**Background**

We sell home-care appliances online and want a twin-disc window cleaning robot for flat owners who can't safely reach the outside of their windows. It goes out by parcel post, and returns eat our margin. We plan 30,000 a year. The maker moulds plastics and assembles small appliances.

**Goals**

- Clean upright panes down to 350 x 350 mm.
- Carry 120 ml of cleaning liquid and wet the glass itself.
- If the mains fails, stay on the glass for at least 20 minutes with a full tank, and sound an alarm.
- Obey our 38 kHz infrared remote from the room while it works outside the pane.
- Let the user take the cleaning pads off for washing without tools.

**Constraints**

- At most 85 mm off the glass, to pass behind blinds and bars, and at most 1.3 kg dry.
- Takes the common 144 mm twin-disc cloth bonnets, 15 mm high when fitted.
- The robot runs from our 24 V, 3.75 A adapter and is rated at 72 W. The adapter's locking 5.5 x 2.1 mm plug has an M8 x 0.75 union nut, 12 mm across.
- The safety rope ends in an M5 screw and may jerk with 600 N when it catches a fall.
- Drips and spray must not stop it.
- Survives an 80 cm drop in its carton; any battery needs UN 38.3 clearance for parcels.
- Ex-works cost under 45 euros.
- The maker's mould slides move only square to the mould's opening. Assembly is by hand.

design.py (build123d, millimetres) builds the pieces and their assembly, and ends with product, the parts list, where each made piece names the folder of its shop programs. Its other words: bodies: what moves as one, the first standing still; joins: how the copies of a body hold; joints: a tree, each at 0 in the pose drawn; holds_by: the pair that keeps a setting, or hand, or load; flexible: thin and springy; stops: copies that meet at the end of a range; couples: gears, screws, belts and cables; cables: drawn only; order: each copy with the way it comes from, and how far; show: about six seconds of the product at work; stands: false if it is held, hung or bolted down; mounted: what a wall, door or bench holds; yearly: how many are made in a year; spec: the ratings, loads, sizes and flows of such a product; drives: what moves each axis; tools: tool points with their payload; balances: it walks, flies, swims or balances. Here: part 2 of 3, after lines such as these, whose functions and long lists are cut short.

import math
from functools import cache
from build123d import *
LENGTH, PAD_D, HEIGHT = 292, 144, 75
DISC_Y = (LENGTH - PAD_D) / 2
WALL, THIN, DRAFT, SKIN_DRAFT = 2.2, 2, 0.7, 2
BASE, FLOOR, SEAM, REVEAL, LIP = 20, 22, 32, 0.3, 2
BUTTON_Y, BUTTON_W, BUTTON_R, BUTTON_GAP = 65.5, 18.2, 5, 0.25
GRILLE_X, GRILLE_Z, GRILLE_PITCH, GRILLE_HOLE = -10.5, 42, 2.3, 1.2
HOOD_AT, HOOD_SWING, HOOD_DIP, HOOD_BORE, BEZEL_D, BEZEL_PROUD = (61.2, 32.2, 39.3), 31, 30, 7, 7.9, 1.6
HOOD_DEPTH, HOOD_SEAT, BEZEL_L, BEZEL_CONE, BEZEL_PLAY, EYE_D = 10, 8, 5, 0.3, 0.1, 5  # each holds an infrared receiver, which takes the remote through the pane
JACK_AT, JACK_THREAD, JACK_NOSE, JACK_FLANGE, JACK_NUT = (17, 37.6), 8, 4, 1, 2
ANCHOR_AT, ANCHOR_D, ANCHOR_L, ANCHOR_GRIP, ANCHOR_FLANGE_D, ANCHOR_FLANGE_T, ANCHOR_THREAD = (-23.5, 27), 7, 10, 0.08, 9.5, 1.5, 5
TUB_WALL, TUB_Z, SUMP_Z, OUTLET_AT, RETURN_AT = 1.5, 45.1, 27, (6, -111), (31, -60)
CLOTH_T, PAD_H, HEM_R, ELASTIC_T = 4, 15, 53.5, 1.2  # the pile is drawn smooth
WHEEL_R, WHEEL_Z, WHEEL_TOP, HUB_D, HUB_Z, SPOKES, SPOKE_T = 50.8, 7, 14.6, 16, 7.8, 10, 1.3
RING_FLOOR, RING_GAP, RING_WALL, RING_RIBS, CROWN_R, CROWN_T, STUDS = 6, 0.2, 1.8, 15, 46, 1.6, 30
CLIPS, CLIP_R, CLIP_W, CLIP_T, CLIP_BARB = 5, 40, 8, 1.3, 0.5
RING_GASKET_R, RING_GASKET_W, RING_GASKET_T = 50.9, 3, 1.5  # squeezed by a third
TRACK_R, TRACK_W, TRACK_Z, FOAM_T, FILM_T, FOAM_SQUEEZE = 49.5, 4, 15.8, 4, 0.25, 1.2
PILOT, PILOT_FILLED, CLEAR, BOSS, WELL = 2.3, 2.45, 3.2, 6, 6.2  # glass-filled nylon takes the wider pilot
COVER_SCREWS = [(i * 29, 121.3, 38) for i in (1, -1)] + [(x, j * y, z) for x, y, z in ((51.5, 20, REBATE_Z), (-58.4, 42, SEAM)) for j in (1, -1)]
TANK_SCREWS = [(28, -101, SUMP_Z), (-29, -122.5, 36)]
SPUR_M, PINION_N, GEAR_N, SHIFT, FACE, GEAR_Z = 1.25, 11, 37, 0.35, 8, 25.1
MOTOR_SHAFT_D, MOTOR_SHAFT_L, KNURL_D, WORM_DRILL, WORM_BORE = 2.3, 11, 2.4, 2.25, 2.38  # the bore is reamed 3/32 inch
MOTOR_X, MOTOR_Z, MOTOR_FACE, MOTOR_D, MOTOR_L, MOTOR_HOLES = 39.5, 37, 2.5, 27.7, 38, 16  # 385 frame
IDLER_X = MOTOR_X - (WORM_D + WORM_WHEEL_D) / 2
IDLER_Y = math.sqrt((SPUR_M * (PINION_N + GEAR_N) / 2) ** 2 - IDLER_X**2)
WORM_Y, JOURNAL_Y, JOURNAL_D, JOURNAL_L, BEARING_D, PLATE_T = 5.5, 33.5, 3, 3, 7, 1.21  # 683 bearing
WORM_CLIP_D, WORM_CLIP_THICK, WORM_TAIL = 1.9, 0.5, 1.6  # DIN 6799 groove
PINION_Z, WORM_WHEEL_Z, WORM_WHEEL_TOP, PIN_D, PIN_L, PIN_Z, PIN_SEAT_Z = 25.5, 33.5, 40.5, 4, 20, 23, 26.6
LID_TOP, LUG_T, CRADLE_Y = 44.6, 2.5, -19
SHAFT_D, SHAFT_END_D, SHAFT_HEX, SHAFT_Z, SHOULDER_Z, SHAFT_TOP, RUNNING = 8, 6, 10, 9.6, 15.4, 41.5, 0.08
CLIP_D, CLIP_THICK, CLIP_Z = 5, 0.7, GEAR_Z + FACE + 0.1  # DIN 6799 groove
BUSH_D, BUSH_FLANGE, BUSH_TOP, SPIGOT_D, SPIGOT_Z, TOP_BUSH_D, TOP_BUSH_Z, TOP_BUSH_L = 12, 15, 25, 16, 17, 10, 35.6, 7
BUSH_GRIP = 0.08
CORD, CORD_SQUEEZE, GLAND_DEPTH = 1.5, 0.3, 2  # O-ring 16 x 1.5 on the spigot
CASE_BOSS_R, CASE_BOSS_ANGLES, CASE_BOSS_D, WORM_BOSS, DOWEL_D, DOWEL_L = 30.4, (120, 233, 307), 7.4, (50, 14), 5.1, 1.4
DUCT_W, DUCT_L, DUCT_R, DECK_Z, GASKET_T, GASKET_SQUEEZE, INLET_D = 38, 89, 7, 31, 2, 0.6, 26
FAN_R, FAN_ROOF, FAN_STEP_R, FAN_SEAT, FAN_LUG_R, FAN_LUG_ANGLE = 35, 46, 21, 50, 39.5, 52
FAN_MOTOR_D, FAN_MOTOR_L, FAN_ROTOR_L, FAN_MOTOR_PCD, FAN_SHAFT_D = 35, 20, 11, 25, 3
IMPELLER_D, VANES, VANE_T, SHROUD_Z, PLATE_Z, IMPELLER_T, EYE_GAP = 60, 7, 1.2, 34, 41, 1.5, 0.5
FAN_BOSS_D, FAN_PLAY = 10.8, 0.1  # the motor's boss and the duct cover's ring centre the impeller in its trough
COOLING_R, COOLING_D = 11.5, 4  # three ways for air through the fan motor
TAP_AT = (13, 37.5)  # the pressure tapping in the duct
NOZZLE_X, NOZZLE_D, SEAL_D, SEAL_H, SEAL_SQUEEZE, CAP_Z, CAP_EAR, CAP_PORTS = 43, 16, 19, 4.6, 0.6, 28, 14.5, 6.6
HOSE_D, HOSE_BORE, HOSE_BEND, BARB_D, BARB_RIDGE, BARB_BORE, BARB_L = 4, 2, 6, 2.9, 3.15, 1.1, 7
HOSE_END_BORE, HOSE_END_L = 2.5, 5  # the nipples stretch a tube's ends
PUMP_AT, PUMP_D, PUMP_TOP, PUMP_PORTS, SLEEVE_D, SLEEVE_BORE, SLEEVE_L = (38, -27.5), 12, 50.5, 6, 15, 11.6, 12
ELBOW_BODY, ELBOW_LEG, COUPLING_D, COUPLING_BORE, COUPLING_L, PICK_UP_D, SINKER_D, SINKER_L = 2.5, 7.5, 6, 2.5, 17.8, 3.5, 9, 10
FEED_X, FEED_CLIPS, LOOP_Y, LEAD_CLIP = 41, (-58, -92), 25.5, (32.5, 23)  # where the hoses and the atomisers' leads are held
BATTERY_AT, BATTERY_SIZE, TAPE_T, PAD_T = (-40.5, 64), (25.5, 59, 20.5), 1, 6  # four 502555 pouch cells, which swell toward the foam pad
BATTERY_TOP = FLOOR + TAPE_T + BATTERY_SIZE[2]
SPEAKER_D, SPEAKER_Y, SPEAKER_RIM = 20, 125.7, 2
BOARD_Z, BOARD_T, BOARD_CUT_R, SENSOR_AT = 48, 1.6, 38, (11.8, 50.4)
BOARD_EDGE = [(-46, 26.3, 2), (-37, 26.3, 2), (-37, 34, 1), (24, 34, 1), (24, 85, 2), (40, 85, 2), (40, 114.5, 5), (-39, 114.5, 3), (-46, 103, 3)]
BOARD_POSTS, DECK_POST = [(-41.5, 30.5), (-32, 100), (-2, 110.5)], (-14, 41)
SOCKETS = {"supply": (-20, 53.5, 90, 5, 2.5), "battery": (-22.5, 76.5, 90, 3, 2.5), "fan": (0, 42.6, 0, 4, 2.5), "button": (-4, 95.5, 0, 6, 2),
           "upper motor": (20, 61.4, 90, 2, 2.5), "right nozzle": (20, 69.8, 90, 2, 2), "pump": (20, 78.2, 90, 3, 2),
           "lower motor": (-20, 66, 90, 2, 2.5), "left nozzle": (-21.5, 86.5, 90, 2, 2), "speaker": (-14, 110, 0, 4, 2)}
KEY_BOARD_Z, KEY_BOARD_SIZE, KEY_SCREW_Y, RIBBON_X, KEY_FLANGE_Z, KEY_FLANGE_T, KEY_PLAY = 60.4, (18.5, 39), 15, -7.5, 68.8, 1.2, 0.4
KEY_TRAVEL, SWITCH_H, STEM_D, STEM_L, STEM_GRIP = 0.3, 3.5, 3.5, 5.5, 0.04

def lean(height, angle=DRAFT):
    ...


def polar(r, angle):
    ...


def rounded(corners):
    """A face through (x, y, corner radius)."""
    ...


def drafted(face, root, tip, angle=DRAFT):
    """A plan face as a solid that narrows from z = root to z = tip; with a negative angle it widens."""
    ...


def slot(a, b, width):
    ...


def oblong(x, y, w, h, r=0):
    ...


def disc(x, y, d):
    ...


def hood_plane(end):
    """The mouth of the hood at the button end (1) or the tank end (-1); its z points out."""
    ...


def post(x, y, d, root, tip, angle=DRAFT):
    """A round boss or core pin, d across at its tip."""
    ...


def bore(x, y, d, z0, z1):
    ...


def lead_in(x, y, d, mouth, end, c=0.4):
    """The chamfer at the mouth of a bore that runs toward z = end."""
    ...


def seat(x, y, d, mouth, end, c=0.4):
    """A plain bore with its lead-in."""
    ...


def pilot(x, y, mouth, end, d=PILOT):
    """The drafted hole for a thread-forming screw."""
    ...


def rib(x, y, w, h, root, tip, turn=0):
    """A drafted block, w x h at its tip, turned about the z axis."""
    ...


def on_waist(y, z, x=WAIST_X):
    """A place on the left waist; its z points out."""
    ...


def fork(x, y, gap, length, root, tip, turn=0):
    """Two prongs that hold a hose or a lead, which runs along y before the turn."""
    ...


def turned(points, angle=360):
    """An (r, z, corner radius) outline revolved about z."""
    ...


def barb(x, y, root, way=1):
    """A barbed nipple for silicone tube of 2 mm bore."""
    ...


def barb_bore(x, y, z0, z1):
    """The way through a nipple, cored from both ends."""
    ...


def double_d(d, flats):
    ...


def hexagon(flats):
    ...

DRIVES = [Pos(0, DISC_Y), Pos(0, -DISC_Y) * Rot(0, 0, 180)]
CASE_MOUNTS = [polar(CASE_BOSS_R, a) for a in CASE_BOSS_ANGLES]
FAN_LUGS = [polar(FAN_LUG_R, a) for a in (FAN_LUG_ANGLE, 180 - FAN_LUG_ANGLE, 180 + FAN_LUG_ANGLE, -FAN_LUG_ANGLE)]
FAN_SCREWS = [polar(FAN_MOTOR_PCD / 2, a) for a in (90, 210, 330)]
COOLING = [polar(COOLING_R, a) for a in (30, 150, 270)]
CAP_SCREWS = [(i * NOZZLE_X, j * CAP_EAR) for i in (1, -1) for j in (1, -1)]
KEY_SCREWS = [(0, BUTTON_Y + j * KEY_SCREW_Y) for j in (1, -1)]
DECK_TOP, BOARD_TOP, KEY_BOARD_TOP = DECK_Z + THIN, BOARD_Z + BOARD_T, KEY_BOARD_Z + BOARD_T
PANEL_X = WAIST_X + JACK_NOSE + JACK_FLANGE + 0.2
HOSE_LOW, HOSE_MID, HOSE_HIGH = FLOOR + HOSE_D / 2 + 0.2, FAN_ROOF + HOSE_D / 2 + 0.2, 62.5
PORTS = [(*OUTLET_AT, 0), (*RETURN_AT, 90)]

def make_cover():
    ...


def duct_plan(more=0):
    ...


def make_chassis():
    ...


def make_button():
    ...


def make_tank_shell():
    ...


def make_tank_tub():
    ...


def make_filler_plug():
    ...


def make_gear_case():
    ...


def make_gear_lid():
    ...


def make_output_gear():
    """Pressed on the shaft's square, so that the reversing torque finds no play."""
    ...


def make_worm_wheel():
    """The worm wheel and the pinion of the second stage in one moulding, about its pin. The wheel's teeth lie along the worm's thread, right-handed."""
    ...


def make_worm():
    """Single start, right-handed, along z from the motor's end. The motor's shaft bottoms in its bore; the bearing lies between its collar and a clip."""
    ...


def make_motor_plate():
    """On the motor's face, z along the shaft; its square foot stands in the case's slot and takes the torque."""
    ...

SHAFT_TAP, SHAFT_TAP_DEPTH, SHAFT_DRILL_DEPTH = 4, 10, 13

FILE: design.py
def make_output_shaft():
    """A hexagon for the wheel, a journal, a square for the gear, the clip's groove and the upper journal."""
    r, end, c = (SHAFT_D - RUNNING) / 2, (SHAFT_END_D - RUNNING) / 2, 0.4
    with BuildPart() as p:
        extrude(Pos(0, 0, SHAFT_Z) * hexagon(SHAFT_HEX), SHOULDER_Z - SHAFT_Z, dir=(0, 0, 1))
        add(turned([(SHAFT_HEX / 2 - c, SHAFT_Z), (SHAFT_HEX / 2 - c + 2, SHAFT_Z), (SHAFT_HEX / 2 - c + 2, SHAFT_Z + 2)]), mode=Mode.SUBTRACT)
        add(turned([(0, SHOULDER_Z), (r, SHOULDER_Z), (r, CLIP_Z - c), (r - c, CLIP_Z), (CLIP_D / 2, CLIP_Z), (CLIP_D / 2, CLIP_Z + CLIP_THICK + 0.1), (end, CLIP_Z + CLIP_THICK + 0.1),
                    (end, SHAFT_TOP - c), (end - c, SHAFT_TOP), (0, SHAFT_TOP)]))
        add([drafted(oblong(SHAFT_END_D / 2 + 2, 0, 4, 10), GEAR_Z - 0.3, CLIP_Z + 0.1, 0).rotate(Axis.Z, 90 * k) for k in range(4)], mode=Mode.SUBTRACT)
        core, tap = 3.3 / 2, SHAFT_TAP / 2
        add(turned([(0, SHAFT_Z), (tap, SHAFT_Z), (tap, SHAFT_Z + SHAFT_TAP_DEPTH), (core, SHAFT_Z + SHAFT_TAP_DEPTH), (core, SHAFT_Z + SHAFT_DRILL_DEPTH), (0, SHAFT_Z + SHAFT_DRILL_DEPTH + lean(core, 31))]), mode=Mode.SUBTRACT)
    return p.part


def make_flanged_bush():
    """Its flange takes the suction's thrust from the shaft's hexagon."""
    r, out, foot = SHAFT_D / 2, (BUSH_D + BUSH_GRIP) / 2, SHOULDER_Z + 0.1
    with BuildPart() as p:
        add(turned([(r, foot + 0.3), (r + 0.15, foot + 0.3), (r + 0.45, foot), (BUSH_FLANGE / 2, foot), (BUSH_FLANGE / 2, SPIGOT_Z), (out, SPIGOT_Z), (out, BUSH_TOP - 0.3), (out - 0.3, BUSH_TOP), (r, BUSH_TOP)]))
    return p.part


def make_plain_bush():
    r, out, top = SHAFT_END_D / 2, (TOP_BUSH_D + BUSH_GRIP) / 2, TOP_BUSH_Z + TOP_BUSH_L
    with BuildPart() as p:
        add(turned([(r, TOP_BUSH_Z + 0.3), (r + 0.15, TOP_BUSH_Z + 0.3), (r + 0.45, TOP_BUSH_Z), (out, TOP_BUSH_Z), (out, top - 0.3), (out - 0.3, top), (r, top)]))
    return p.part


def make_disc_motor_can():
    """385 frame, face at z = 0, with two tags on its end bell."""
    r = MOTOR_D / 2
    with BuildPart() as p:
        add(turned([(1.2, 2.6), (5, 2.6, 0.5), (5, 0), (r, 0, 1), (r, -MOTOR_L, 0.5), (5, -MOTOR_L), (5, -MOTOR_L - 2.5, 0.5), (1.2, -MOTOR_L - 2.5), (1.2, -MOTOR_L + 2), (9.4, -MOTOR_L + 2), (9.4, -4.5), (1.2, -4.5)]))
        add([bore(side * MOTOR_HOLES / 2, 0, 2.5, 0, -4) for side in (1, -1)], mode=Mode.SUBTRACT)
        add([drafted(oblong(side * 9, 0, 0.5, 2.8), -MOTOR_L, -MOTOR_L - 3.5, 0) for side in (1, -1)])
    return p.part


def make_disc_motor_rotor():
    """The shaft's end is knurled for the worm; the knurl is drawn plain at its mean diameter"""
    r, knurl = MOTOR_SHAFT_D / 2, KNURL_D / 2
    with BuildPart() as p:
        add(turned([(0, MOTOR_SHAFT_L), (0.85, MOTOR_SHAFT_L), (knurl, MOTOR_SHAFT_L - 0.9), (knurl, 4), (r, 3.8), (r, -4.6), (9, -4.6), (9, -28), (3.5, -28), (3.5, -MOTOR_L + 2.1), (r, -MOTOR_L + 2.1), (r, -MOTOR_L - 2.5), (0, -MOTOR_L - 2.5)]))
    return p.part


# ---------------------------------------------------------------- Wheel, ring and cloth
WHEEL_GATE = (HUB_D / 2 + 3, 0)  # a pad for the sprue


def make_wheel():
    web, inner, outer, half = WHEEL_TOP - THIN, TRACK_R - TRACK_W + 0.3, TRACK_R - 0.3, 180 / SPOKES
    with BuildPart() as p:
        # The seal's track stands on the web; the rim is unbroken, and bears on the ring's gasket
        add(turned([(0, WHEEL_TOP), (inner - 0.1, WHEEL_TOP), (inner, TRACK_Z, 0.3), (outer, TRACK_Z, 0.3), (outer + 0.1, WHEEL_TOP), (WHEEL_R, WHEEL_TOP), (WHEEL_R - 0.1, WHEEL_Z + 0.5), (WHEEL_R - 0.5, WHEEL_Z),
                    (WHEEL_R - 2, WHEEL_Z), (WHEEL_R - 2.1, web + 0.4, 0.6), (inner + 1, web + 0.4), (inner, web), (HUB_D / 2 + 0.1, web, 0.6), (HUB_D / 2, HUB_Z), (0, HUB_Z)]))
        add([rib((HUB_D / 2 + WHEEL_R) / 2 - 1, 0, WHEEL_R - HUB_D / 2 - 0.6, SPOKE_T, web + 0.8, HUB_Z, 2 * half * k) for k in range(SPOKES)])
        add(post(*WHEEL_GATE, 4, WHEEL_TOP, TRACK_Z))
        # Windows let the air through, and slots take the ring's clips
        window = rounded([(*polar(20, 9 - half), 1.5), (*polar(CLIP_R - 2, 5 - half), 3), (*polar(CLIP_R - 2, half - 5), 3), (*polar(20, half - 9), 1.5)])
        catch = oblong(CLIP_R + 1.6, 0, 3.2, CLIP_W + 2, 0.6)
        add([drafted(face, web - 1, WHEEL_TOP + 1, 0).rotate(Axis.Z, half * (2 * k + 1)) for face in (window, catch) for k in range(SPOKES)], mode=Mode.SUBTRACT)
        add([drafted(hexagon(SHAFT_HEX + 0.2), WHEEL_TOP + 0.1, SHAFT_Z, 0.5), drafted(hexagon(SHAFT_HEX + 1.1), WHEEL_TOP, WHEEL_TOP - 0.7, 45), bore(0, 0, SHAFT_TAP + 0.3, HUB_Z, SHAFT_Z)], mode=Mode.SUBTRACT)
    return p.part


RING_R, RING_TOP, ROLL_R = WHEEL_R + RING_GAP, PAD_H - CLOTH_T, PAD_D / 2 - PAD_H / 2
CLIP_ANGLES = [360 * k / CLIPS + 180 / SPOKES for k in range(CLIPS)]


def make_cloth_ring():
    r, floor, round_, crown = RING_R, RING_FLOOR, PAD_H / 2 - CLOTH_T, RING_TOP + 0.5
    with BuildPart() as p:
        with BuildSketch(Plane.XZ):
            with BuildLine():
                Polyline((ROLL_R, RING_TOP), (ROLL_R - 0.1, floor), (r + RING_WALL + 0.1, floor), (r + RING_WALL, PAD_H), (r + 0.7, PAD_H), (r + 0.1, PAD_H - 1), (r, floor),
                         (CROWN_R + CROWN_T + 0.1, floor), (CROWN_R + CROWN_T, crown), (CROWN_R + 0.1, crown), (CROWN_R, CLOTH_T), (ROLL_R, CLOTH_T))
                ThreePointArc((ROLL_R, CLOTH_T), (ROLL_R + round_, PAD_H / 2), (ROLL_R, RING_TOP))
            make_face()
        revolve()
        add([rib((r + ROLL_R) / 2 + 0.7, 0, ROLL_R - r - 0.4, 1.2, floor - 0.5, RING_TOP - 0.1, 360 * k / RING_RIBS) for k in range(RING_RIBS)])
        # The crown's notches take the wheel's spokes: they carry the torque, and their floors set the gasket's squeeze
        side = [(SPOKE_T / 2 + 0.12, HUB_Z), (SPOKE_T / 2 + 0.17, crown - 1.2), (SPOKE_T / 2 + 1.5, crown + 0.1)]
        notch = Solid.extrude(Plane.YZ.offset(CROWN_R - 1) * rounded(side + [(-y, z) for y, z in side[::-1]]), (CROWN_T + 2, 0, 0))
        add([notch.rotate(Axis.Z, 360 * k / SPOKES) for k in range(SPOKES)], mode=Mode.SUBTRACT)
        # Five clips stand on tongues inside the suction room; their barbs are ramped both ways, as the ring is pulled off to wash the cloth
        x, tip, foot, top = CLIP_R + 0.15, CLIP_R - CLIP_BARB, CLOTH_T + 0.8, WHEEL_TOP + 2.6
        outline = [(CROWN_R + 0.8, foot), (CROWN_R + 0.8, foot + 1.6), (x + CLIP_T + 0.15, foot + 1.6, 0.6), (x + CLIP_T, top), (x + 0.3, top), (tip, WHEEL_TOP + 0.8), (tip, WHEEL_TOP + 0.35), (x, WHEEL_TOP), (x + 0.1, foot)]
        clip = Solid.extrude(Plane.XZ.offset(CLIP_W / 2) * rounded(outline), (0, CLIP_W, 0))
        add([clip.rotate(Axis.Z, a) for a in CLIP_ANGLES])
        # Studs sink into the cloth's back and take it round
        add([post(*polar((r + ROLL_R) / 2, 360 * k / STUDS), 1, CLOTH_T, CLOTH_T - 1, 20) for k in range(STUDS)])
    return p.part


def washer(outside, width, thickness):
    """A flat ring on z = 0, by its outer radius."""
    with BuildPart() as p:
        with BuildSketch():
            Circle(outside)
            Circle(outside - width, mode=Mode.SUBTRACT)
        extrude(amount=thickness)
    return p.part


def make_ring_gasket():
    return washer(RING_GASKET_R, RING_GASKET_W, RING_GASKET_T)


def make_hem_elastic():
    """Sewn into the cloth's edge, it gathers the bonnet behind the ring's roll and grips the ring's wall. It is drawn as fitted, stretched by a third"""
    return washer(RING_R + RING_WALL + ELASTIC_T, ELASTIC_T, PAD_H - RING_TOP)


def make_cloth():
    """A microfibre bonnet, drawn over the ring and gathered by its elastic; the gathers are drawn smooth"""
    mid = PAD_H / 2
    with BuildPart() as p:
        with BuildSketch(Plane.XZ):
            with BuildLine():
                Polyline((ROLL_R, 0), (0, 0), (0, CLOTH_T), (ROLL_R, CLOTH_T))
                ThreePointArc((ROLL_R, CLOTH_T), (PAD_D / 2 - CLOTH_T, mid), (ROLL_R, RING_TOP))
                Line((ROLL_R, RING_TOP), (HEM_R + CLOTH_T, RING_TOP))
                RadiusArc((HEM_R + CLOTH_T, RING_TOP), (HEM_R, PAD_H), CLOTH_T)
                Line((HEM_R, PAD_H), (ROLL_R, PAD_H))
                ThreePointArc((ROLL_R, PAD_H), (PAD_D / 2, mid), (ROLL_R, 0))
            make_face()
        revolve()
    return p.part


def make_wheel_seal():
    return washer(TRACK_R, TRACK_W, FOAM_T)


def make_seal_film():
    return washer(TRACK_R, TRACK_W, FILM_T)


# ---------------------------------------------------------------- Duct and fan
GASKET_OUT, GASKET_IN = 2, -3.5
NECK_R, NECK_T, NECK_Z = INLET_D / 2 - EYE_GAP, 1.3, DECK_Z - 0.5


def make_duct_gasket():
    with BuildPart() as p:
        with BuildSketch():
            add(duct_plan(GASKET_OUT))
            add(duct_plan(GASKET_IN), mode=Mode.SUBTRACT)
        extrude(amount=GASKET_T)
    return p.part


def make_duct_cover():
    with BuildPart() as p:
        with BuildSketch(Plane.XY.offset(DECK_Z)):
            add([duct_plan(GASKET_OUT), disc(0, 0, 2 * FAN_R + 3), *(disc(x, y, 8.4) for x, y in FAN_LUGS)])
        extrude(amount=THIN)
        ring = FAN_R - THIN - FAN_PLAY / 2
        add(turned([(FAN_R - 3.4, DECK_TOP), (ring, DECK_TOP), (ring - lean(0.9), DECK_TOP + 0.9), (ring - 0.3, DECK_TOP + 1.2), (FAN_R - 3.3, DECK_TOP + 1.2)]))
        add([post(*DECK_POST, BOSS, DECK_TOP, BOARD_Z), barb(*TAP_AT, DECK_TOP)])
        add([rib(*DECK_POST, w, h, DECK_TOP, DECK_TOP + 5) for w, h in ((11, 1.2), (1.2, 9.4))])
        add([bore(0, 0, INLET_D, DECK_Z, DECK_TOP), pilot(*DECK_POST, BOARD_Z, DECK_TOP + 0.5), *barb_bore(*TAP_AT, DECK_Z, DECK_TOP + BARB_L)], mode=Mode.SUBTRACT)
        # The impeller's neck runs in a trough, which keeps the air from slipping back round it
        r, lip, floor = INLET_D / 2, NECK_R - NECK_T - EYE_GAP, NECK_Z - 0.5
        add(turned([(r, DECK_Z), (r, floor), (lip, floor), (lip - 0.05, DECK_TOP), (lip - 1.15, DECK_TOP), (lip - 1.2, floor - 1.4, 1), (r + 1.4, floor - 1.4, 1), (r + 1.5, DECK_Z)]))
        add([seat(x, y, 4.6, DECK_Z, DECK_TOP, 0.3) for x, y in FAN_LUGS], mode=Mode.SUBTRACT)
    return p.part


def fan_windows(top=FAN_ROOF - 3):
    """The four outlets between the housing's legs."""
    spans = [(-38, 38), (66, 114), (142, 218), (246, 294)]
    return [drafted(rounded([polar(25, a), polar(44, a), polar(44, (a + b) / 2), polar(44, b), polar(25, b)]), DECK_TOP - 1, top) for a, b in spans]


def make_fan_housing():
    r, step, collar, hole = FAN_R, FAN_STEP_R, FAN_MOTOR_D / 2 + 0.1, FAN_BOSS_D + FAN_PLAY
    with BuildPart() as p:
        add(turned([(r - THIN, DECK_TOP), (r, DECK_TOP), (r - 0.2, FAN_ROOF, 3), (step, FAN_ROOF, 0.8), (step - 0.1, FAN_SEAT, 0.8), (collar + 1.8, FAN_SEAT), (collar + 1.7, FAN_SEAT + 7), (collar + 0.1, FAN_SEAT + 7), (collar, FAN_SEAT),
                    (hole / 2, FAN_SEAT), (hole / 2, FAN_SEAT - THIN), (step - 2.1, FAN_SEAT - THIN, 0.8), (step - 2, FAN_ROOF - THIN, 1), (r - 2.2, FAN_ROOF - THIN, 1)]))
        add(fan_windows(), mode=Mode.SUBTRACT)
        for x, y in FAN_LUGS:
            add(drafted(rounded([(r - 1, -3.8), (FAN_LUG_R + 3.8, -3.8, 3.5), (FAN_LUG_R + 3.8, 3.8, 3.5), (r - 1, 3.8)]), DECK_TOP, DECK_TOP + LUG_T).rotate(Axis.Z, math.degrees(math.atan2(y, x))))
        add([bore(x, y, CLEAR, DECK_TOP, DECK_TOP + LUG_T) for x, y in FAN_LUGS] + [bore(x, y, 3.3, FAN_ROOF, FAN_SEAT) for x, y in FAN_SCREWS], mode=Mode.SUBTRACT)
        add([bore(x, y, COOLING_D + 1, FAN_ROOF, FAN_SEAT) for x, y in COOLING] + [lead_in(0, 0, hole, FAN_SEAT, FAN_ROOF)], mode=Mode.SUBTRACT)
        # Two forks on the roof hold the hoses that pass the motor
        add([prong for side in (1, -1) for prong in fork(0, side * LOOP_Y, HOSE_D - 0.3, 6, FAN_ROOF - 0.5, HOSE_MID + 2.5, 90)])
    return p.part


def vanes(more=0):
    """The plans of the backward-curved vanes."""
    with BuildSketch() as s:
        with BuildLine():
            arc = ThreePointArc((INLET_D / 2, 0), polar(21, 38), polar(IMPELLER_D / 2 - 1.8, 64))
        SlotArc(arc, VANE_T + 2 * more)
    return [s.sketch.face().rotate(Axis.Z, 360 * k / VANES) for k in range(VANES)]


def make_impeller():
    top, r = PLATE_Z + IMPELLER_T, IMPELLER_D / 2
    with BuildPart() as p:
        # The bead round the back is stock for balancing
        add(turned([(0, PLATE_Z - 2), (3.4, PLATE_Z - 2, 1), (3.9, PLATE_Z, 1), (r, PLATE_Z), (r - 0.05, top + 0.8), (r - 2.5, top + 0.8), (r - 2.8, top), (3.6, top, 0.8), (3.5, FAN_ROOF + 1), (0, FAN_ROOF + 1)]))
        add([drafted(vane, PLATE_Z, SHROUD_Z + IMPELLER_T - 0.5, 0.5) for vane in vanes()])
        # Low vanes on the back draw air down through the motor
        add([rib(11.5, 0, 10, 1, top - 0.5, top + 2.2, 360 * k / VANES) for k in range(VANES)])
        add([drafted(double_d(FAN_SHAFT_D - 0.04, FAN_SHAFT_D - 0.6), PLATE_Z - 3, FAN_ROOF + 2, 0), lead_in(0, 0, FAN_SHAFT_D, FAN_ROOF + 1, PLATE_Z)], mode=Mode.SUBTRACT)
    return p.part


def make_impeller_shroud():
    top = SHROUD_Z + IMPELLER_T
    with BuildPart() as p:
        add(turned([(NECK_R - NECK_T, NECK_Z), (NECK_R - 0.05, NECK_Z), (NECK_R, SHROUD_Z, 0.4), (IMPELLER_D / 2, SHROUD_Z), (IMPELLER_D / 2, top), (NECK_R - NECK_T + 0.05, top, 1)]))
        add([drafted(vane, top - 0.5, top + 1, 0) for vane in vanes()], mode=Mode.SUBTRACT)
    return p.part


def make_fan_motor_stator():
    """Face at z = 0, with its two ball bearings, its driver in the end cap, and open ways between its windings."""
    r = FAN_MOTOR_D / 2
    with BuildPart() as p:
        add(turned([(1.55, -2), (FAN_BOSS_D / 2, -2), (FAN_BOSS_D / 2, 0), (r, 0, 0.8), (r, FAN_MOTOR_L - 1, 1), (6, FAN_MOTOR_L - 1), (6, FAN_MOTOR_L, 0.5), (0, FAN_MOTOR_L),
                    (0, FAN_ROTOR_L + 2.6), (1.55, FAN_ROTOR_L + 2.6), (1.55, FAN_ROTOR_L + 0.1), (8.4, FAN_ROTOR_L + 0.1), (8.4, 3), (1.55, 3)]))
        add([bore(x, y, 3, 0, 5.5) for x, y in FAN_SCREWS], mode=Mode.SUBTRACT)
        add([bore(x, y, COOLING_D, 0, FAN_MOTOR_L) for x, y in COOLING], mode=Mode.SUBTRACT)
    return p.part


def make_fan_motor_rotor():
    """The shaft's end has two flats, and a knurl between them for the impeller; the knurl is drawn plain"""
    r, end = FAN_SHAFT_D / 2, PLATE_Z - 2 - FAN_SEAT
    with BuildPart() as p:
        add(turned([(0, end), (r - 0.3, end), (r, end + 0.3), (r, 3.1), (8, 3.1), (8, FAN_ROTOR_L), (r, FAN_ROTOR_L), (r, FAN_ROTOR_L + 2.4), (0, FAN_ROTOR_L + 2.4)]))
        add([drafted(oblong(side * (r + 0.7), 0, 2, 4), end, FAN_ROOF + 1 - FAN_SEAT, 0) for side in (1, -1)], mode=Mode.SUBTRACT)
    return p.part


# ---------------------------------------------------------------- Spray
LEAD_TAB, LEAD_TURN = 11.5, 40


def lead_tab():
    return drafted(oblong(LEAD_TAB - 2.5, 0, 5, 3), 0, 0.8, 0)


def make_atomiser():
    with BuildPart() as p:
        add(turned([(4, 0), (NOZZLE_D / 2, 0), (NOZZLE_D / 2, 0.8), (0.6, 0.8), (0.6, 0.5), (4, 0.5)]))
        add(lead_tab())
    return p.part


def make_atomiser_seal():
    r, low = NOZZLE_D / 2, (SEAL_H - 0.8) / 2
    with BuildPart() as p:
        add(turned([(6.2, 0), (SEAL_D / 2, 0, 0.5), (SEAL_D / 2, SEAL_H, 0.5), (6.2, SEAL_H), (6.2, low + 0.8), (r, low + 0.8), (r, low), (6.2, low)]))
        add(Pos(0, 0, low) * lead_tab(), mode=Mode.SUBTRACT)
    return p.part


def make_nozzle_cap():
    """Water comes in by one barb and leaves by the other, so that it flushes the air out and lies on the mesh without pressure."""
    top, foot, ports = CAP_Z + THIN, FLOOR + SEAL_H - SEAL_SQUEEZE, (CAP_PORTS / 2, -CAP_PORTS / 2)
    with BuildPart() as p:
        with BuildSketch(Plane.XY.offset(CAP_Z)):
            Circle(SEAL_D / 2 + 1.4)
            SlotCenterToCenter(2 * CAP_EAR, 7, rotation=90)
        extrude(amount=THIN)
        add([turned([(6.6, CAP_Z), (6.7, foot), (SEAL_D / 2 - 0.4, foot), (SEAL_D / 2 - 0.1, foot + 0.4), (SEAL_D / 2 - 0.05, CAP_Z)]), *(barb(0, y, top) for y in ports)])
        add([*(half for y in ports for half in barb_bore(0, y, CAP_Z, top + BARB_L)), bore(0, CAP_EAR, CLEAR, CAP_Z, top), bore(0, -CAP_EAR, CLEAR, CAP_Z, top)], mode=Mode.SUBTRACT)
    return p.part


def make_pump():
    """Upright, with inlet and outlet side by side on its head."""
    with BuildPart() as p:
        add(turned([(0, FLOOR), (PUMP_D / 2, FLOOR, 0.6), (PUMP_D / 2, PUMP_TOP - 11), (PUMP_D / 2 + 0.6, PUMP_TOP - 11), (PUMP_D / 2 + 0.6, PUMP_TOP, 0.6), (0, PUMP_TOP)]))
        add([post(0, side * PUMP_PORTS / 2, BARB_D, PUMP_TOP, PUMP_TOP + 5, 0) for side in (1, -1)])
        add([bore(0, side * PUMP_PORTS / 2, 1.5, PUMP_TOP - 4, PUMP_TOP + 5) for side in (1, -1)] + [bore(0, 0, 8, PUMP_TOP - 6, PUMP_TOP - 3)], mode=Mode.SUBTRACT)
    return p.part


def make_pump_sleeve():
    return washer(SLEEVE_D / 2, (SLEEVE_D - SLEEVE_BORE) / 2, SLEEVE_L)


def make_coupling():
    """A length of thick silicone tube: it stands on an elbow, and takes a spigot of the tank."""
    return washer(COUPLING_D / 2, (COUPLING_D - COUPLING_BORE) / 2, COUPLING_L)


def make_elbow():
    """One leg lies along x, the other stands along z; its square body rests on the floor."""
    half = HOSE_LOW - FLOOR
    with BuildPart() as p:
        add(drafted(oblong(0, 0, HOSE_D, HOSE_D, 0.5), -half, ELBOW_BODY, 0))
        for d, mode in ((BARB_D, Mode.ADD), (1.5, Mode.SUBTRACT)):
            add([bore(0, 0, d, -0.8, ELBOW_LEG), Solid.make_cylinder(d / 2 - 0.1, ELBOW_LEG, Plane.YZ)], mode=mode)
    return p.part


def make_sinker():
    """The pick-up's weight, with its nipple toward -z."""
    with BuildPart() as p:
        add(turned([(0, -5), (BARB_D / 2, -5), (BARB_D / 2, 0), (SINKER_D / 2, 0, 2), (SINKER_D / 2, SINKER_L, 2), (0, SINKER_L)]))
        add(bore(0, 0, 1.5, -5, SINKER_L), mode=Mode.SUBTRACT)
    return p.part


def hose(points, d=HOSE_D):
    with BuildPart() as p:
        with BuildLine() as path:
            FilletPolyline(*points, radius=HOSE_BEND)
        with BuildSketch(Plane(points[0], z_dir=Vector(points[1]) - Vector(points[0]))):
            Circle(d / 2)
            Circle(HOSE_BORE / 2, mode=Mode.SUBTRACT)
        sweep(path=path.wire())
        add([Solid.make_cylinder(HOSE_END_BORE / 2, HOSE_END_L, Plane(end, z_dir=Vector(inner) - Vector(end))) for end, inner in (points[:2], points[::-1][:2])], mode=Mode.SUBTRACT)
    return p.part


PUMP_IN, PUMP_OUT = ((PUMP_AT[0], PUMP_AT[1] + side * PUMP_PORTS / 2) for side in (-1, 1))
RISER_Y, ON_CAP, PICK_UP_BEND, SINKER_AT = -44, CAP_Z + THIN + 0.2, (18, -120, 56), (30, -116, 52)
SINKER_WAY = (Vector(SINKER_AT) - Vector(PICK_UP_BEND)).normalized()


def make_pick_up_hose():
    """Thin and limp, so that the sinker finds the water however the robot lies."""
    return hose([(*OUTLET_AT, TUB_Z + TUB_WALL + 0.2), (*OUTLET_AT, 63), PICK_UP_BEND, SINKER_AT], PICK_UP_D)


def make_feed_hose():
    x, y = OUTLET_AT
    return hose([(x + ELBOW_BODY, y, HOSE_LOW), (FEED_X, y, HOSE_LOW), (FEED_X, RISER_Y, HOSE_LOW), (FEED_X, RISER_Y, HOSE_HIGH), (*PUMP_IN, HOSE_HIGH), (*PUMP_IN, PUMP_TOP + 0.2)])


def make_pump_hose():
    return hose([(*PUMP_OUT, PUMP_TOP + 0.2), (*PUMP_OUT, HOSE_HIGH), (NOZZLE_X, -CAP_PORTS / 2, HOSE_HIGH), (NOZZLE_X, -CAP_PORTS / 2, ON_CAP)])


def from_cap(side, end):
    """From a barb of the right (1) or left (-1) cap up onto the fan housing's roof."""
    return [(side * NOZZLE_X, end * CAP_PORTS / 2, z) for z in (ON_CAP, HOSE_MID)] + [(side * 18, end * LOOP_Y, HOSE_MID)]


def make_cross_hose():
    return hose(from_cap(1, 1) + from_cap(-1, 1)[::-1])


def make_return_hose():
    x, y = RETURN_AT
    return hose(from_cap(-1, -1) + [(18, -LOOP_Y, HOSE_MID), (x, RISER_Y, HOSE_MID), (x, RISER_Y, HOSE_LOW), (x, y + ELBOW_BODY, HOSE_LOW)])


def make_pressure_hose():
    return hose([(*TAP_AT, DECK_TOP + 0.2), (*TAP_AT, 65), (*SENSOR_AT, 65), (*SENSOR_AT, BOARD_TOP + 4.2)])


# ---------------------------------------------------------------- Electrics and fittings
def main_board_plan():
    with BuildSketch() as s:
        add(rounded(BOARD_EDGE))
        add([disc(0, 0, 2 * BOARD_CUT_R), slot(TAP_AT, (TAP_AT[0], 20), HOSE_D + 2)], mode=Mode.SUBTRACT)
    return s.sketch.face()


def make_main_board():
    with BuildPart() as p:
        with BuildSketch():
            add(main_board_plan())
            add([disc(x, y, CLEAR) for x, y in BOARD_POSTS + [DECK_POST]], mode=Mode.SUBTRACT)
        extrude(amount=BOARD_T)
    return p.part


def button_board_plan():
    return oblong(0, 0, *KEY_BOARD_SIZE, 2)


def make_button_board():
    with BuildPart() as p:
        with BuildSketch():
            add(button_board_plan())
            with Locations((0, KEY_SCREW_Y), (0, -KEY_SCREW_Y)):
                Circle(CLEAR / 2, mode=Mode.SUBTRACT)
        extrude(amount=BOARD_T)
    return p.part

def make_switch_body():
    with BuildPart() as p:
        add(drafted(oblong(0, 0, 6, 6, 0.4), 0, SWITCH_H, 0))
        add(bore(0, 0, STEM_D + 0.1, SWITCH_H - 1.5 - KEY_TRAVEL, SWITCH_H), mode=Mode.SUBTRACT)
    return p.part


def make_switch_stem():
    with BuildPart() as p:
        add(bore(0, 0, STEM_D, SWITCH_H - 1.5, SWITCH_H + STEM_L))
    return p.part


def socket_size(pins, pitch):
    """JST XH (2.5) and PH (2.0): length, width and height of the upright header."""
    return ((pins - 1) * pitch + 4.9, 5.75, 7) if pitch > 2 else ((pins - 1) * pitch + 3.9, 4.5, 6)


def make_socket(pins, pitch):
    length, width, height = socket_size(pins, pitch)
    with BuildPart() as p:
        add(drafted(oblong(0, 0, length, width), 0, height, 0))
        add([drafted(oblong(0, 0, length - 1.2, width - 1.2), 1.5, height, 0), drafted(oblong(0, -width / 2, 1.6, 2), 1.5, height, 0)], mode=Mode.SUBTRACT)
    return p.part


def make_plug(pins, pitch):
    length, width, height = socket_size(pins, pitch)
    with BuildPart() as p:
        add([drafted(oblong(0, 0, length - 1.2, width - 1.17), 1.5, height + 1, 0), drafted(oblong(0, 0.6 - width / 2, 1.4, 1.2), 1.5, height + 1, 0)])
        add(drafted(oblong(0, 0, length - 0.2, width - 0.6), height + 1, height + 2, 0))
    return p.part


def make_pressure_sensor():
    with BuildPart() as p:
        add([drafted(oblong(0, 0, 7, 7, 0.5), 0, 4, 0), bore(0, 0, BARB_D, 4, 9)])
        add(bore(0, 0, 1.2, 2, 9), mode=Mode.SUBTRACT)
    return p.part


def make_battery():
    with BuildPart() as p:
        Box(*BATTERY_SIZE, align=(Align.CENTER, Align.CENTER, Align.MIN))
        fillet(p.edges().filter_by(Axis.Y), 3)
        fillet(p.faces().filter_by(Axis.Y).edges(), 1)
    return p.part


TAPE_SIZE, PAD_SIZE, PAD_X = (BATTERY_SIZE[0] - 6, BATTERY_SIZE[1] - 6, 2), (12, 44, 2), BATTERY_AT[0] + 2


def make_battery_tape():
    with BuildPart() as p:
        with BuildSketch():
            RectangleRounded(*TAPE_SIZE)
        extrude(amount=TAPE_T)
    return p.part


def make_battery_pad():
    """Soft foam between pack and board, squeezed by a quarter: the cells have 2.5 mm to swell into."""
    with BuildPart() as p:
        with BuildSketch():
            RectangleRounded(*PAD_SIZE)
        extrude(amount=PAD_T)
    return p.part


def make_speaker():
    with BuildPart() as p:
        add(turned([(0, -0.3), (3, -1), (8.5, -0.3), (8.5, 0), (SPEAKER_D / 2, 0), (SPEAKER_D / 2, -SPEAKER_RIM), (6, -SPEAKER_RIM), (6, -SPEAKER_RIM - 2.5, 0.5), (0, -SPEAKER_RIM - 2.5)]))
    return p.part


JACK_L = THIN + JACK_NUT + 5


def make_supply_socket():
    """Panel face at z = 0. Takes a locking 5.5 x 2.1 barrel plug, whose union nut runs on the M8 x 0.75 nose."""
    r, nose, end = JACK_THREAD / 2, JACK_FLANGE + JACK_NOSE, -JACK_L
    with BuildPart() as p:
        add(turned([(2.85, nose), (r - 0.3, nose), (r, nose - 0.3), (r, JACK_FLANGE), (5.5, JACK_FLANGE), (5.5, 0), (r, 0), (r, end + 4), (3.25, end + 4), (3.25, end), (0, end),
                    (0, nose - 1), (1.05, nose - 1, 0.6), (1.05, nose - 10), (2.85, nose - 10)]))
        add([drafted(oblong(side * 1.5, 0, 0.4, 2), end, end - 1.8, 0) for side in (1, -1)])
    return p.part


def make_rope_anchor():
    """M5 for the safety rope's screw. It is pressed in from inside, so that the rope pulls its flange against the boss; its knurl is drawn plain"""
    r, c, back = (ANCHOR_D + ANCHOR_GRIP) / 2, 0.4, -ANCHOR_L - ANCHOR_FLANGE_T
    with BuildPart() as p:
        add(turned([(ANCHOR_THREAD / 2, 0), (r - c, 0), (r, -c), (r, -ANCHOR_L), (ANCHOR_FLANGE_D / 2, -ANCHOR_L), (ANCHOR_FLANGE_D / 2, back + c), (ANCHOR_FLANGE_D / 2 - c, back), (ANCHOR_THREAD / 2, back)]))
    return p.part


def make_bezel():
    r, c, inside = (HOOD_BORE - BEZEL_PLAY) / 2, 0.3, (EYE_D + BEZEL_PLAY) / 2
    with BuildPart() as p:
        add(turned([(inside, BEZEL_PROUD), (BEZEL_D / 2 - c, BEZEL_PROUD), (BEZEL_D / 2, BEZEL_PROUD - c), (BEZEL_D / 2, 0), (r, -BEZEL_CONE), (r, c - BEZEL_L), (r - c, -BEZEL_L), (inside, -BEZEL_L)]))
    return p.part


EYE_TAIL = -BEZEL_L - 2.5


def make_infrared_eye():
    """A receiver in a 5 mm lamp's case, with three leads; its flange lies on the bezel's back."""
    with BuildPart() as p:
        add(turned([(0, BEZEL_PROUD), (EYE_D / 2, BEZEL_PROUD, EYE_D / 2 - 0.1), (EYE_D / 2, -BEZEL_L), (2.9, -BEZEL_L), (2.9, -BEZEL_L - 1), (0, -BEZEL_L - 1)]))
        add([drafted(oblong(0, k * 1.27, 0.5, 0.5), -BEZEL_L - 1, EYE_TAIL, 0) for k in (-1, 0, 1)])
    return p.part


# ---------------------------------------------------------------- Standard parts
def make_screw(d, length, head_d, head_h, point):
    """A pan head with a cross recess; the shank points to -z."""
    with BuildPart() as p:
        add(turned([(0, -length), (d / 2 - min(point, 0.4 * d), -length), (d / 2, point - length), (d / 2, 0), (head_d / 2, 0), (head_d / 2, head_h, 0.55 * head_h), (0, head_h)]))
        add([drafted(oblong(0, 0, w, h), 0.35 * head_h, head_h + 1, 0) for w, h in ((0.52 * head_d, 0.13 * head_d), (0.13 * head_d, 0.52 * head_d))], mode=Mode.SUBTRACT)
    return p.part


def make_gear_pin():
    with BuildPart() as p:
        Cylinder(PIN_D / 2, PIN_L, align=(Align.CENTER, Align.CENTER, Align.MIN))
        chamfer(p.edges().filter_by(GeomType.CIRCLE), 0.5)
    return p.part


def make_e_clip(groove, outside, thickness):
    r, jaw = groove / 2, 0.41 * groove
    with BuildPart() as p:
        with BuildSketch():
            Circle(outside / 2)
            Circle(r, mode=Mode.SUBTRACT)
            add(rounded([(0, jaw), (r, jaw), (1.2 * groove, 1.2 * r), (1.2 * groove, -1.2 * r), (r, -jaw), (0, -jaw)]), mode=Mode.SUBTRACT)
        extrude(amount=thickness)
    return p.part


def make_socket_nut():
    with BuildPart() as p:
        with BuildSketch():
            add(hexagon(10))
            Circle(JACK_THREAD / 2, mode=Mode.SUBTRACT)
        extrude(amount=JACK_NUT)
    return p.part


def make_drive_seal():
    with BuildPart() as p:
        Torus((SPIGOT_D + CORD) / 2, CORD / 2)
    return p.part


def make_bearing_ring(inside, outside):
    return washer(outside / 2, (outside - inside) / 2, JOURNAL_L)


# ---------------------------------------------------------------- Places
HANG = Pos(0, 0, LENGTH / 2) * Rot(90, 0, 0)
OVER = Rot(180, 0, 0)
ALONG_MOTOR = Rot(0, 0, 180) * Rot(90, 0, 0)  # z along the motor's shaft, y away from the glass
NOZZLES = [Pos(side * NOZZLE_X, 0) * Rot(0, 0, 90 + side * LEAD_TURN) for side in (1, -1)]


def on_motor_axis(y, x=0):
    return Pos(MOTOR_X + x, y, MOTOR_Z) * ALONG_MOTOR


def on_board(*names):
    return [Pos(x, y, BOARD_TOP) * Rot(0, 0, turn) for x, y, turn, *size in map(SOCKETS.get, names)]


# The kinds of plug, each with its sockets
CONNECTORS = {"Supply": ["supply"], "Battery": ["battery"], "Fan": ["fan"], "Ribbon": ["button"], "Motor": ["upper motor", "lower motor"], "Small": ["right nozzle", "left nozzle"], "Pump": ["pump"], "Speaker": ["speaker"]}


if __name__ == "__main__":
    case, lid, gear, worm_wheel, worm, plate, shaft = make_gear_case(), make_gear_lid(), make_output_gear(), make_worm_wheel(), make_worm(), make_motor_plate(), make_output_shaft()
    flanged_bush, plain_bush, can, rotor, pin, clip = make_flanged_bush(), make_plain_bush(), make_disc_motor_can(), make_disc_motor_rotor(), make_gear_pin(), make_e_clip(CLIP_D, 11, CLIP_THICK)
    inner_ring, outer_ring, worm_clip, o_ring = make_bearing_ring(JOURNAL_D, 4.3), make_bearing_ring(4.8, BEARING_D), make_e_clip(WORM_CLIP_D, 4.5, WORM_CLIP_THICK), make_drive_seal()
    wheel, ring, gasket, cloth, elastic, foam, film = make_wheel(), make_cloth_ring(), make_ring_gasket(), make_cloth(), make_hem_elastic(), make_wheel_seal(), make_seal_film()
    atomiser, seal, cap, elbow, coupling, bezel, eye = make_atomiser(), make_atomiser_seal(), make_nozzle_cap(), make_elbow(), make_coupling(), make_bezel(), make_infrared_eye()
    short, screw, long = (make_screw(2.9, length, 5.5, 2.4, 2.3) for length in (8, 9.5, 13))
    m25, m3, m4 = make_screw(2.5, 4, 5, 2.1, 0.3), make_screw(3, 6, 5.6, 2.4, 0.36), make_screw(4, 10, 8, 3.1, 0.48)
    headers, plugs = ({kind: [at * make(*SOCKETS[names[0]][3:]) for at in on_board(*names)] for kind, names in CONNECTORS.items()} for make in (make_socket, make_plug))
    assembly = Compound(children=[
        HANG * make_chassis(),  # Chassis-1
        HANG * make_cover(),  # Cover-1
        HANG * make_button(),  # Button-1
        HANG * make_tank_shell(),  # Tank shell-1
        HANG * make_tank_tub(),  # Tank tub-1
        HANG * make_filler_plug(),  # Filler plug-1
        *[HANG * hood_plane(end).location * bezel for end in (1, -1)],  # Bezel
        *[HANG * hood_plane(end).location * eye for end in (1, -1)],  # Infrared eye
        HANG * on_waist(*JACK_AT, PANEL_X) * make_supply_socket(),  # Supply socket-1
        HANG * on_waist(*JACK_AT, PANEL_X + THIN + JACK_NUT) * make_socket_nut(),  # Socket nut-1
        HANG * on_waist(*ANCHOR_AT) * make_rope_anchor(),  # Rope anchor-1
        *[HANG * d * case for d in DRIVES],  # Gear case
        *[HANG * d * lid for d in DRIVES],  # Gear lid
        *[HANG * d * Pos(0, 0, FLOOR - GLAND_DEPTH + CORD / 2) * o_ring for d in DRIVES],  # Drive seal
        *[HANG * d * flanged_bush for d in DRIVES],  # Flanged bush
        *[HANG * d * plain_bush for d in DRIVES],  # Plain bush
        *[HANG * d * shaft for d in DRIVES],  # Output shaft
        *[HANG * d * gear for d in DRIVES],  # Output gear
        *[HANG * d * Pos(0, 0, CLIP_Z + 0.05) * clip for d in DRIVES],  # Shaft clip
        *[HANG * d * Pos(IDLER_X, IDLER_Y, PIN_Z) * pin for d in DRIVES],  # Gear pin
        *[HANG * d * Pos(IDLER_X, IDLER_Y) * worm_wheel for d in DRIVES],  # Worm wheel
        *[HANG * d * on_motor_axis(WORM_Y) * worm for d in DRIVES],  # Worm
        *[HANG * d * on_motor_axis(JOURNAL_Y) * inner_ring for d in DRIVES],  # Worm bearing inner ring
        *[HANG * d * on_motor_axis(JOURNAL_Y) * outer_ring for d in DRIVES],  # Worm bearing outer ring
        *[HANG * d * on_motor_axis(JOURNAL_Y + JOURNAL_L + 0.05) * worm_clip for d in DRIVES],  # Worm clip
        *[HANG * d * on_motor_axis(MOTOR_FACE) * can for d in DRIVES],  # Disc motor can
        *[HANG * d * on_motor_axis(MOTOR_FACE) * rotor for d in DRIVES],  # Disc motor rotor
        *[HANG * d * on_motor_axis(MOTOR_FACE) * plate for d in DRIVES],  # Motor plate
        *[HANG * d * on_motor_axis(MOTOR_FACE + PLATE_T, side * MOTOR_HOLES / 2) * m25 for d in DRIVES for side in (1, -1)],  # Motor screw
        *[HANG * d * Pos(x, y, MOTOR_Z + LUG_T) * screw for d in DRIVES for x, y in CASE_MOUNTS + [WORM_BOSS]],  # Lid screw
        *[HANG * d * Pos(x, y, BASE) * OVER * short for d in DRIVES for x, y in CASE_MOUNTS],  # Drive screw
        *[HANG * d * wheel for d in DRIVES],  # Wheel
        *[HANG * d * Pos(0, 0, HUB_Z) * OVER * m4 for d in DRIVES],  # Wheel screw
        *[HANG * d * Pos(0, 0, TRACK_Z + FILM_T) * foam for d in DRIVES],  # Wheel seal
        *[HANG * d * Pos(0, 0, TRACK_Z) * film for d in DRIVES],  # Seal film
        *[HANG * d * ring for d in DRIVES],  # Cloth ring
        *[HANG * d * Pos(0, 0, RING_FLOOR) * gasket for d in DRIVES],  # Ring gasket
        *[HANG * d * cloth for d in DRIVES],  # Cloth
        *[HANG * d * Pos(0, 0, RING_TOP) * elastic for d in DRIVES],  # Hem elastic
        HANG * Pos(0, 0, DECK_Z - GASKET_T) * make_duct_gasket(),  # Duct gasket-1
        HANG * make_duct_cover(),  # Duct cover-1
        HANG * make_fan_housing(),  # Fan housing-1
        HANG * Pos(0, 0, FAN_SEAT) * make_fan_motor_stator(),  # Fan motor stator-1
        HANG * Pos(0, 0, FAN_SEAT) * make_fan_motor_rotor(),  # Fan motor rotor-1
        HANG * make_impeller(),  # Impeller-1
        HANG * make_impeller_shroud(),  # Impeller shroud-1
        *[HANG * Pos(x, y, FAN_SEAT - THIN) * OVER * m3 for x, y in FAN_SCREWS],  # Fan motor screw
        *[HANG * Pos(x, y, DECK_TOP + LUG_T) * long for x, y in FAN_LUGS],  # Fan screw
        *[HANG * n * Pos(0, 0, FLOOR) * seal for n in NOZZLES],  # Atomiser seal
        *[HANG * n * Pos(0, 0, FLOOR + (SEAL_H - 0.8) / 2) * atomiser for n in NOZZLES],  # Atomiser
        *[HANG * Pos(side * NOZZLE_X, 0) * cap for side in (1, -1)],  # Nozzle cap
        *[HANG * Pos(x, y, CAP_Z + THIN) * short for x, y in CAP_SCREWS],  # Cap screw
        HANG * Pos(*PUMP_AT) * make_pump(),  # Pump-1
        HANG * Pos(*PUMP_AT, FLOOR) * make_pump_sleeve(),  # Pump sleeve-1
        *[HANG * Pos(x, y, HOSE_LOW) * Rot(0, 0, turn) * elbow for x, y, turn in PORTS],  # Elbow
        *[HANG * Pos(x, y, HOSE_LOW + ELBOW_BODY) * coupling for x, y, turn in PORTS],  # Coupling
        HANG * Plane(SINKER_AT, z_dir=SINKER_WAY).location * make_sinker(),  # Sinker-1
        HANG * make_pick_up_hose(),  # Pick-up hose-1
        HANG * make_feed_hose(),  # Feed hose-1
        HANG * make_pump_hose(),  # Pump hose-1
        HANG * make_cross_hose(),  # Cross hose-1
        HANG * make_return_hose(),  # Return hose-1
        HANG * make_pressure_hose(),  # Pressure hose-1
        HANG * Pos(*BATTERY_AT, FLOOR) * make_battery_tape(),  # Battery tape-1
        HANG * Pos(*BATTERY_AT, FLOOR + TAPE_T) * make_battery(),  # Battery-1
        HANG * Pos(PAD_X, BATTERY_AT[1], BATTERY_TOP) * make_battery_pad(),  # Battery pad-1
        HANG * Pos(GRILLE_X, SPEAKER_Y, GRILLE_Z) * ALONG_MOTOR * make_speaker(),  # Speaker-1
        HANG * Pos(0, 0, BOARD_Z) * make_main_board(),  # Main board-1
        HANG * Pos(*SENSOR_AT, BOARD_TOP) * make_pressure_sensor(),  # Pressure sensor-1
        *[HANG * part for part in headers["Supply"]],  # Supply header
        *[HANG * part for part in plugs["Supply"]],  # Supply plug
        *[HANG * part for part in headers["Battery"]],  # Battery header
        *[HANG * part for part in plugs["Battery"]],  # Battery plug
        *[HANG * part for part in headers["Fan"]],  # Fan header
        *[HANG * part for part in plugs["Fan"]],  # Fan plug
        *[HANG * part for part in headers["Ribbon"]],  # Ribbon header
        *[HANG * part for part in plugs["Ribbon"]],  # Ribbon plug
        *[HANG * part for part in headers["Motor"]],  # Motor header
        *[HANG * part for part in plugs["Motor"]],  # Motor plug
        *[HANG * part for part in headers["Small"]],  # Small header
        *[HANG * part for part in plugs["Small"]],  # Small plug
        *[HANG * part for part in headers["Pump"]],  # Pump header
        *[HANG * part for part in plugs["Pump"]],  # Pump plug
        *[HANG * part for part in headers["Speaker"]],  # Speaker header
        *[HANG * part for part in plugs["Speaker"]],  # Speaker plug
        *[HANG * Pos(x, y, BOARD_TOP) * short for x, y in BOARD_POSTS + [DECK_POST]],  # Board screw
        HANG * Pos(0, BUTTON_Y, KEY_BOARD_Z) * make_button_board(),  # Button board-1
        HANG * Pos(0, BUTTON_Y, KEY_BOARD_TOP) * make_switch_body(),  # Switch body-1
        HANG * Pos(0, BUTTON_Y, KEY_BOARD_TOP) * make_switch_stem(),  # Switch stem-1
        *[HANG * Pos(x, y, KEY_BOARD_Z) * OVER * short for x, y in KEY_SCREWS],  # Button board screw
        *[HANG * Pos(x, y, z - THIN) * OVER * screw for x, y, z in COVER_SCREWS],  # Cover screw
        *[HANG * Pos(x, y, z - THIN) * OVER * screw for x, y, z in TANK_SCREWS],  # Tank screw
    ])


# ---------------------------------------------------------------- The product
def spot(x, y, z):
    """A point of the robot, as it hangs."""
    return [round(x, 3), round(-z, 3), round(LENGTH / 2 + y, 3)]


def way(x, y, z):
    return [round(x, 4), round(-z, 4), round(y, 4)]


OUT, IN = way(0, 0, 1), way(0, 0, -1)


def copies(name, first, last):
    return [f"{name}-{k}" for k in range(first, last + 1)]


def put(names, side=None, travel=60):
    names = [names] if isinstance(names, str) else names
    return {"put": names, "from": side, "travel": travel} if side else {"put": names}


def group(name, steps, side=OUT, travel=70):
    return [{"group": name, "steps": steps}, put("@" + name, side, travel)]


def copies_in(steps):
    return [name for step in steps for name in (copies_in(step["steps"]) if "group" in step else step["put"]) if name[0] != "@"]


def drive_steps(k):
    s, name = (1, "upper") if k == 1 else (-1, "lower")
    ahead = way(0, s, 0)
    motor = [put([f"Disc motor can-{k}", f"Disc motor rotor-{k}"]), put(f"Motor plate-{k}", ahead, 20), put(copies("Motor screw", 2 * k - 1, 2 * k), ahead, 20), put(f"Worm-{k}", ahead, 20),
             put([f"Worm bearing inner ring-{k}", f"Worm bearing outer ring-{k}"], ahead, 10), put(f"Worm clip-{k}", way(s, 0, 0), 8), put(f"Worm wheel-{k}", way(-s, 0, 0), 5)]
    # Worm and wheel go down in mesh. Both meshes and the gear pin get 2 g of PTFE-filled synthetic grease, NLGI 2, before the lid goes on
    return group(f"{name} drive", [
        put(f"Gear case-{k}"), put(f"Flanged bush-{k}", IN, 20), put(f"Gear pin-{k}", OUT, 25), put(f"Output shaft-{k}", IN, 35), put(f"Output gear-{k}", OUT, 25),
        {"put": [f"Shaft clip-{k}"], "path": [way(-10 * s, 0, 0), way(0, 0, 20)]}, *group(f"{name} motor", motor, OUT, 35),
        *group(f"{name} lid", [put(f"Gear lid-{k}"), put(f"Plain bush-{k}", IN, 15)], OUT, 30), put(copies("Lid screw", 4 * k - 3, 4 * k), OUT, 25), put(f"Drive seal-{k}", IN, 20)])


def wire(d, colour, points):
    """One conductor along straight runs, with bends of a little over three diameters."""
    points, r = [Vector(p) for p in points], 3.2 * d
    runs = [(b - a).normalized() for a, b in zip(points, points[1:])]
    through = [(points[0], runs[0])]
    for p, a, b in zip(points[1:], runs, runs[1:]):
        back = r * math.tan(math.radians(a.get_angle(b)) / 2)
        through += [(p - a * back, a), (p + b * back, b)]
    through.append((points[-1], runs[-1]))
    return {"d": d, "finish": colour + " plastic", "through": [["body", spot(*p), way(*v)] for p, v in through]}


def lead(socket, d, colours, height, route, ends):
    """The conductors from a board plug: up to a height, side by side along the route, and apart by ends at the far end. None is an empty way."""
    x, y, turn, pins, pitch = SOCKETS[socket]
    spine = [Vector(x, y, z) for z in (BOARD_TOP + socket_size(pins, pitch)[2] + 2, height)] + [Vector(p) for p in route]
    runs, row, mitres = [(b - a).normalized() for a, b in zip(spine, spine[1:])], Vector(polar(1, turn)), []
    for a, b in zip(runs, runs[1:-1]):
        mitres.append(row - a * (row.dot(b) / (1 + a.dot(b))))
        row = mitres[-1] - b * mitres[-1].dot(b)
    ways, out = [k for k, colour in enumerate(colours) if colour], []
    for i, k in enumerate(ways):
        pin, lane = pitch * (k - (pins - 1) / 2), i - (len(ways) - 1) / 2
        shifts = [Vector(polar(pin, turn)), mitres[0] * pin, *(m * 1.1 * d * lane for m in mitres[1:]), Vector(ends) * lane, Vector(ends) * lane]
        out.append(wire(d, colours[k], [p + shift for p, shift in zip(spine, shifts)]))
    return out


def eye_lead(end, pads, route):
    """Three wires from the button board's pads, along the cover, to an infrared eye."""
    (x, y), place = pads, hood_plane(end)
    return [wire(0.6, colour, [(x, BUTTON_Y + y + 2 * k, z) for z in (KEY_BOARD_TOP, 65.6)] + [Vector(p) + Vector(0, 0, 0.7 * k) for p in route] + [place.from_local_coords((0, 1.27 * k, EYE_TAIL - more)) for more in (2, 0)])
            for k, colour in ((-1, "red"), (0, "black"), (1, "white"))]


PAIR, TAG_Y, TAG_Z, TAB_Z = ("red", "black"), DISC_Y + MOTOR_FACE - MOTOR_L - 2.4, MOTOR_Z + 1.4, FLOOR + SEAL_H / 2
JACK_TAG_X = PANEL_X + JACK_L + 1.2
TAB_X, TAB_Y = NOZZLE_X + polar(LEAD_TAB, 90 + LEAD_TURN)[0], polar(LEAD_TAB, 90 + LEAD_TURN)[1]

DROP = (LEAD_CLIP[0], LEAD_CLIP[1] + 5.6)  # the atomisers' leads go down behind the fan housing's legs, out of its blast
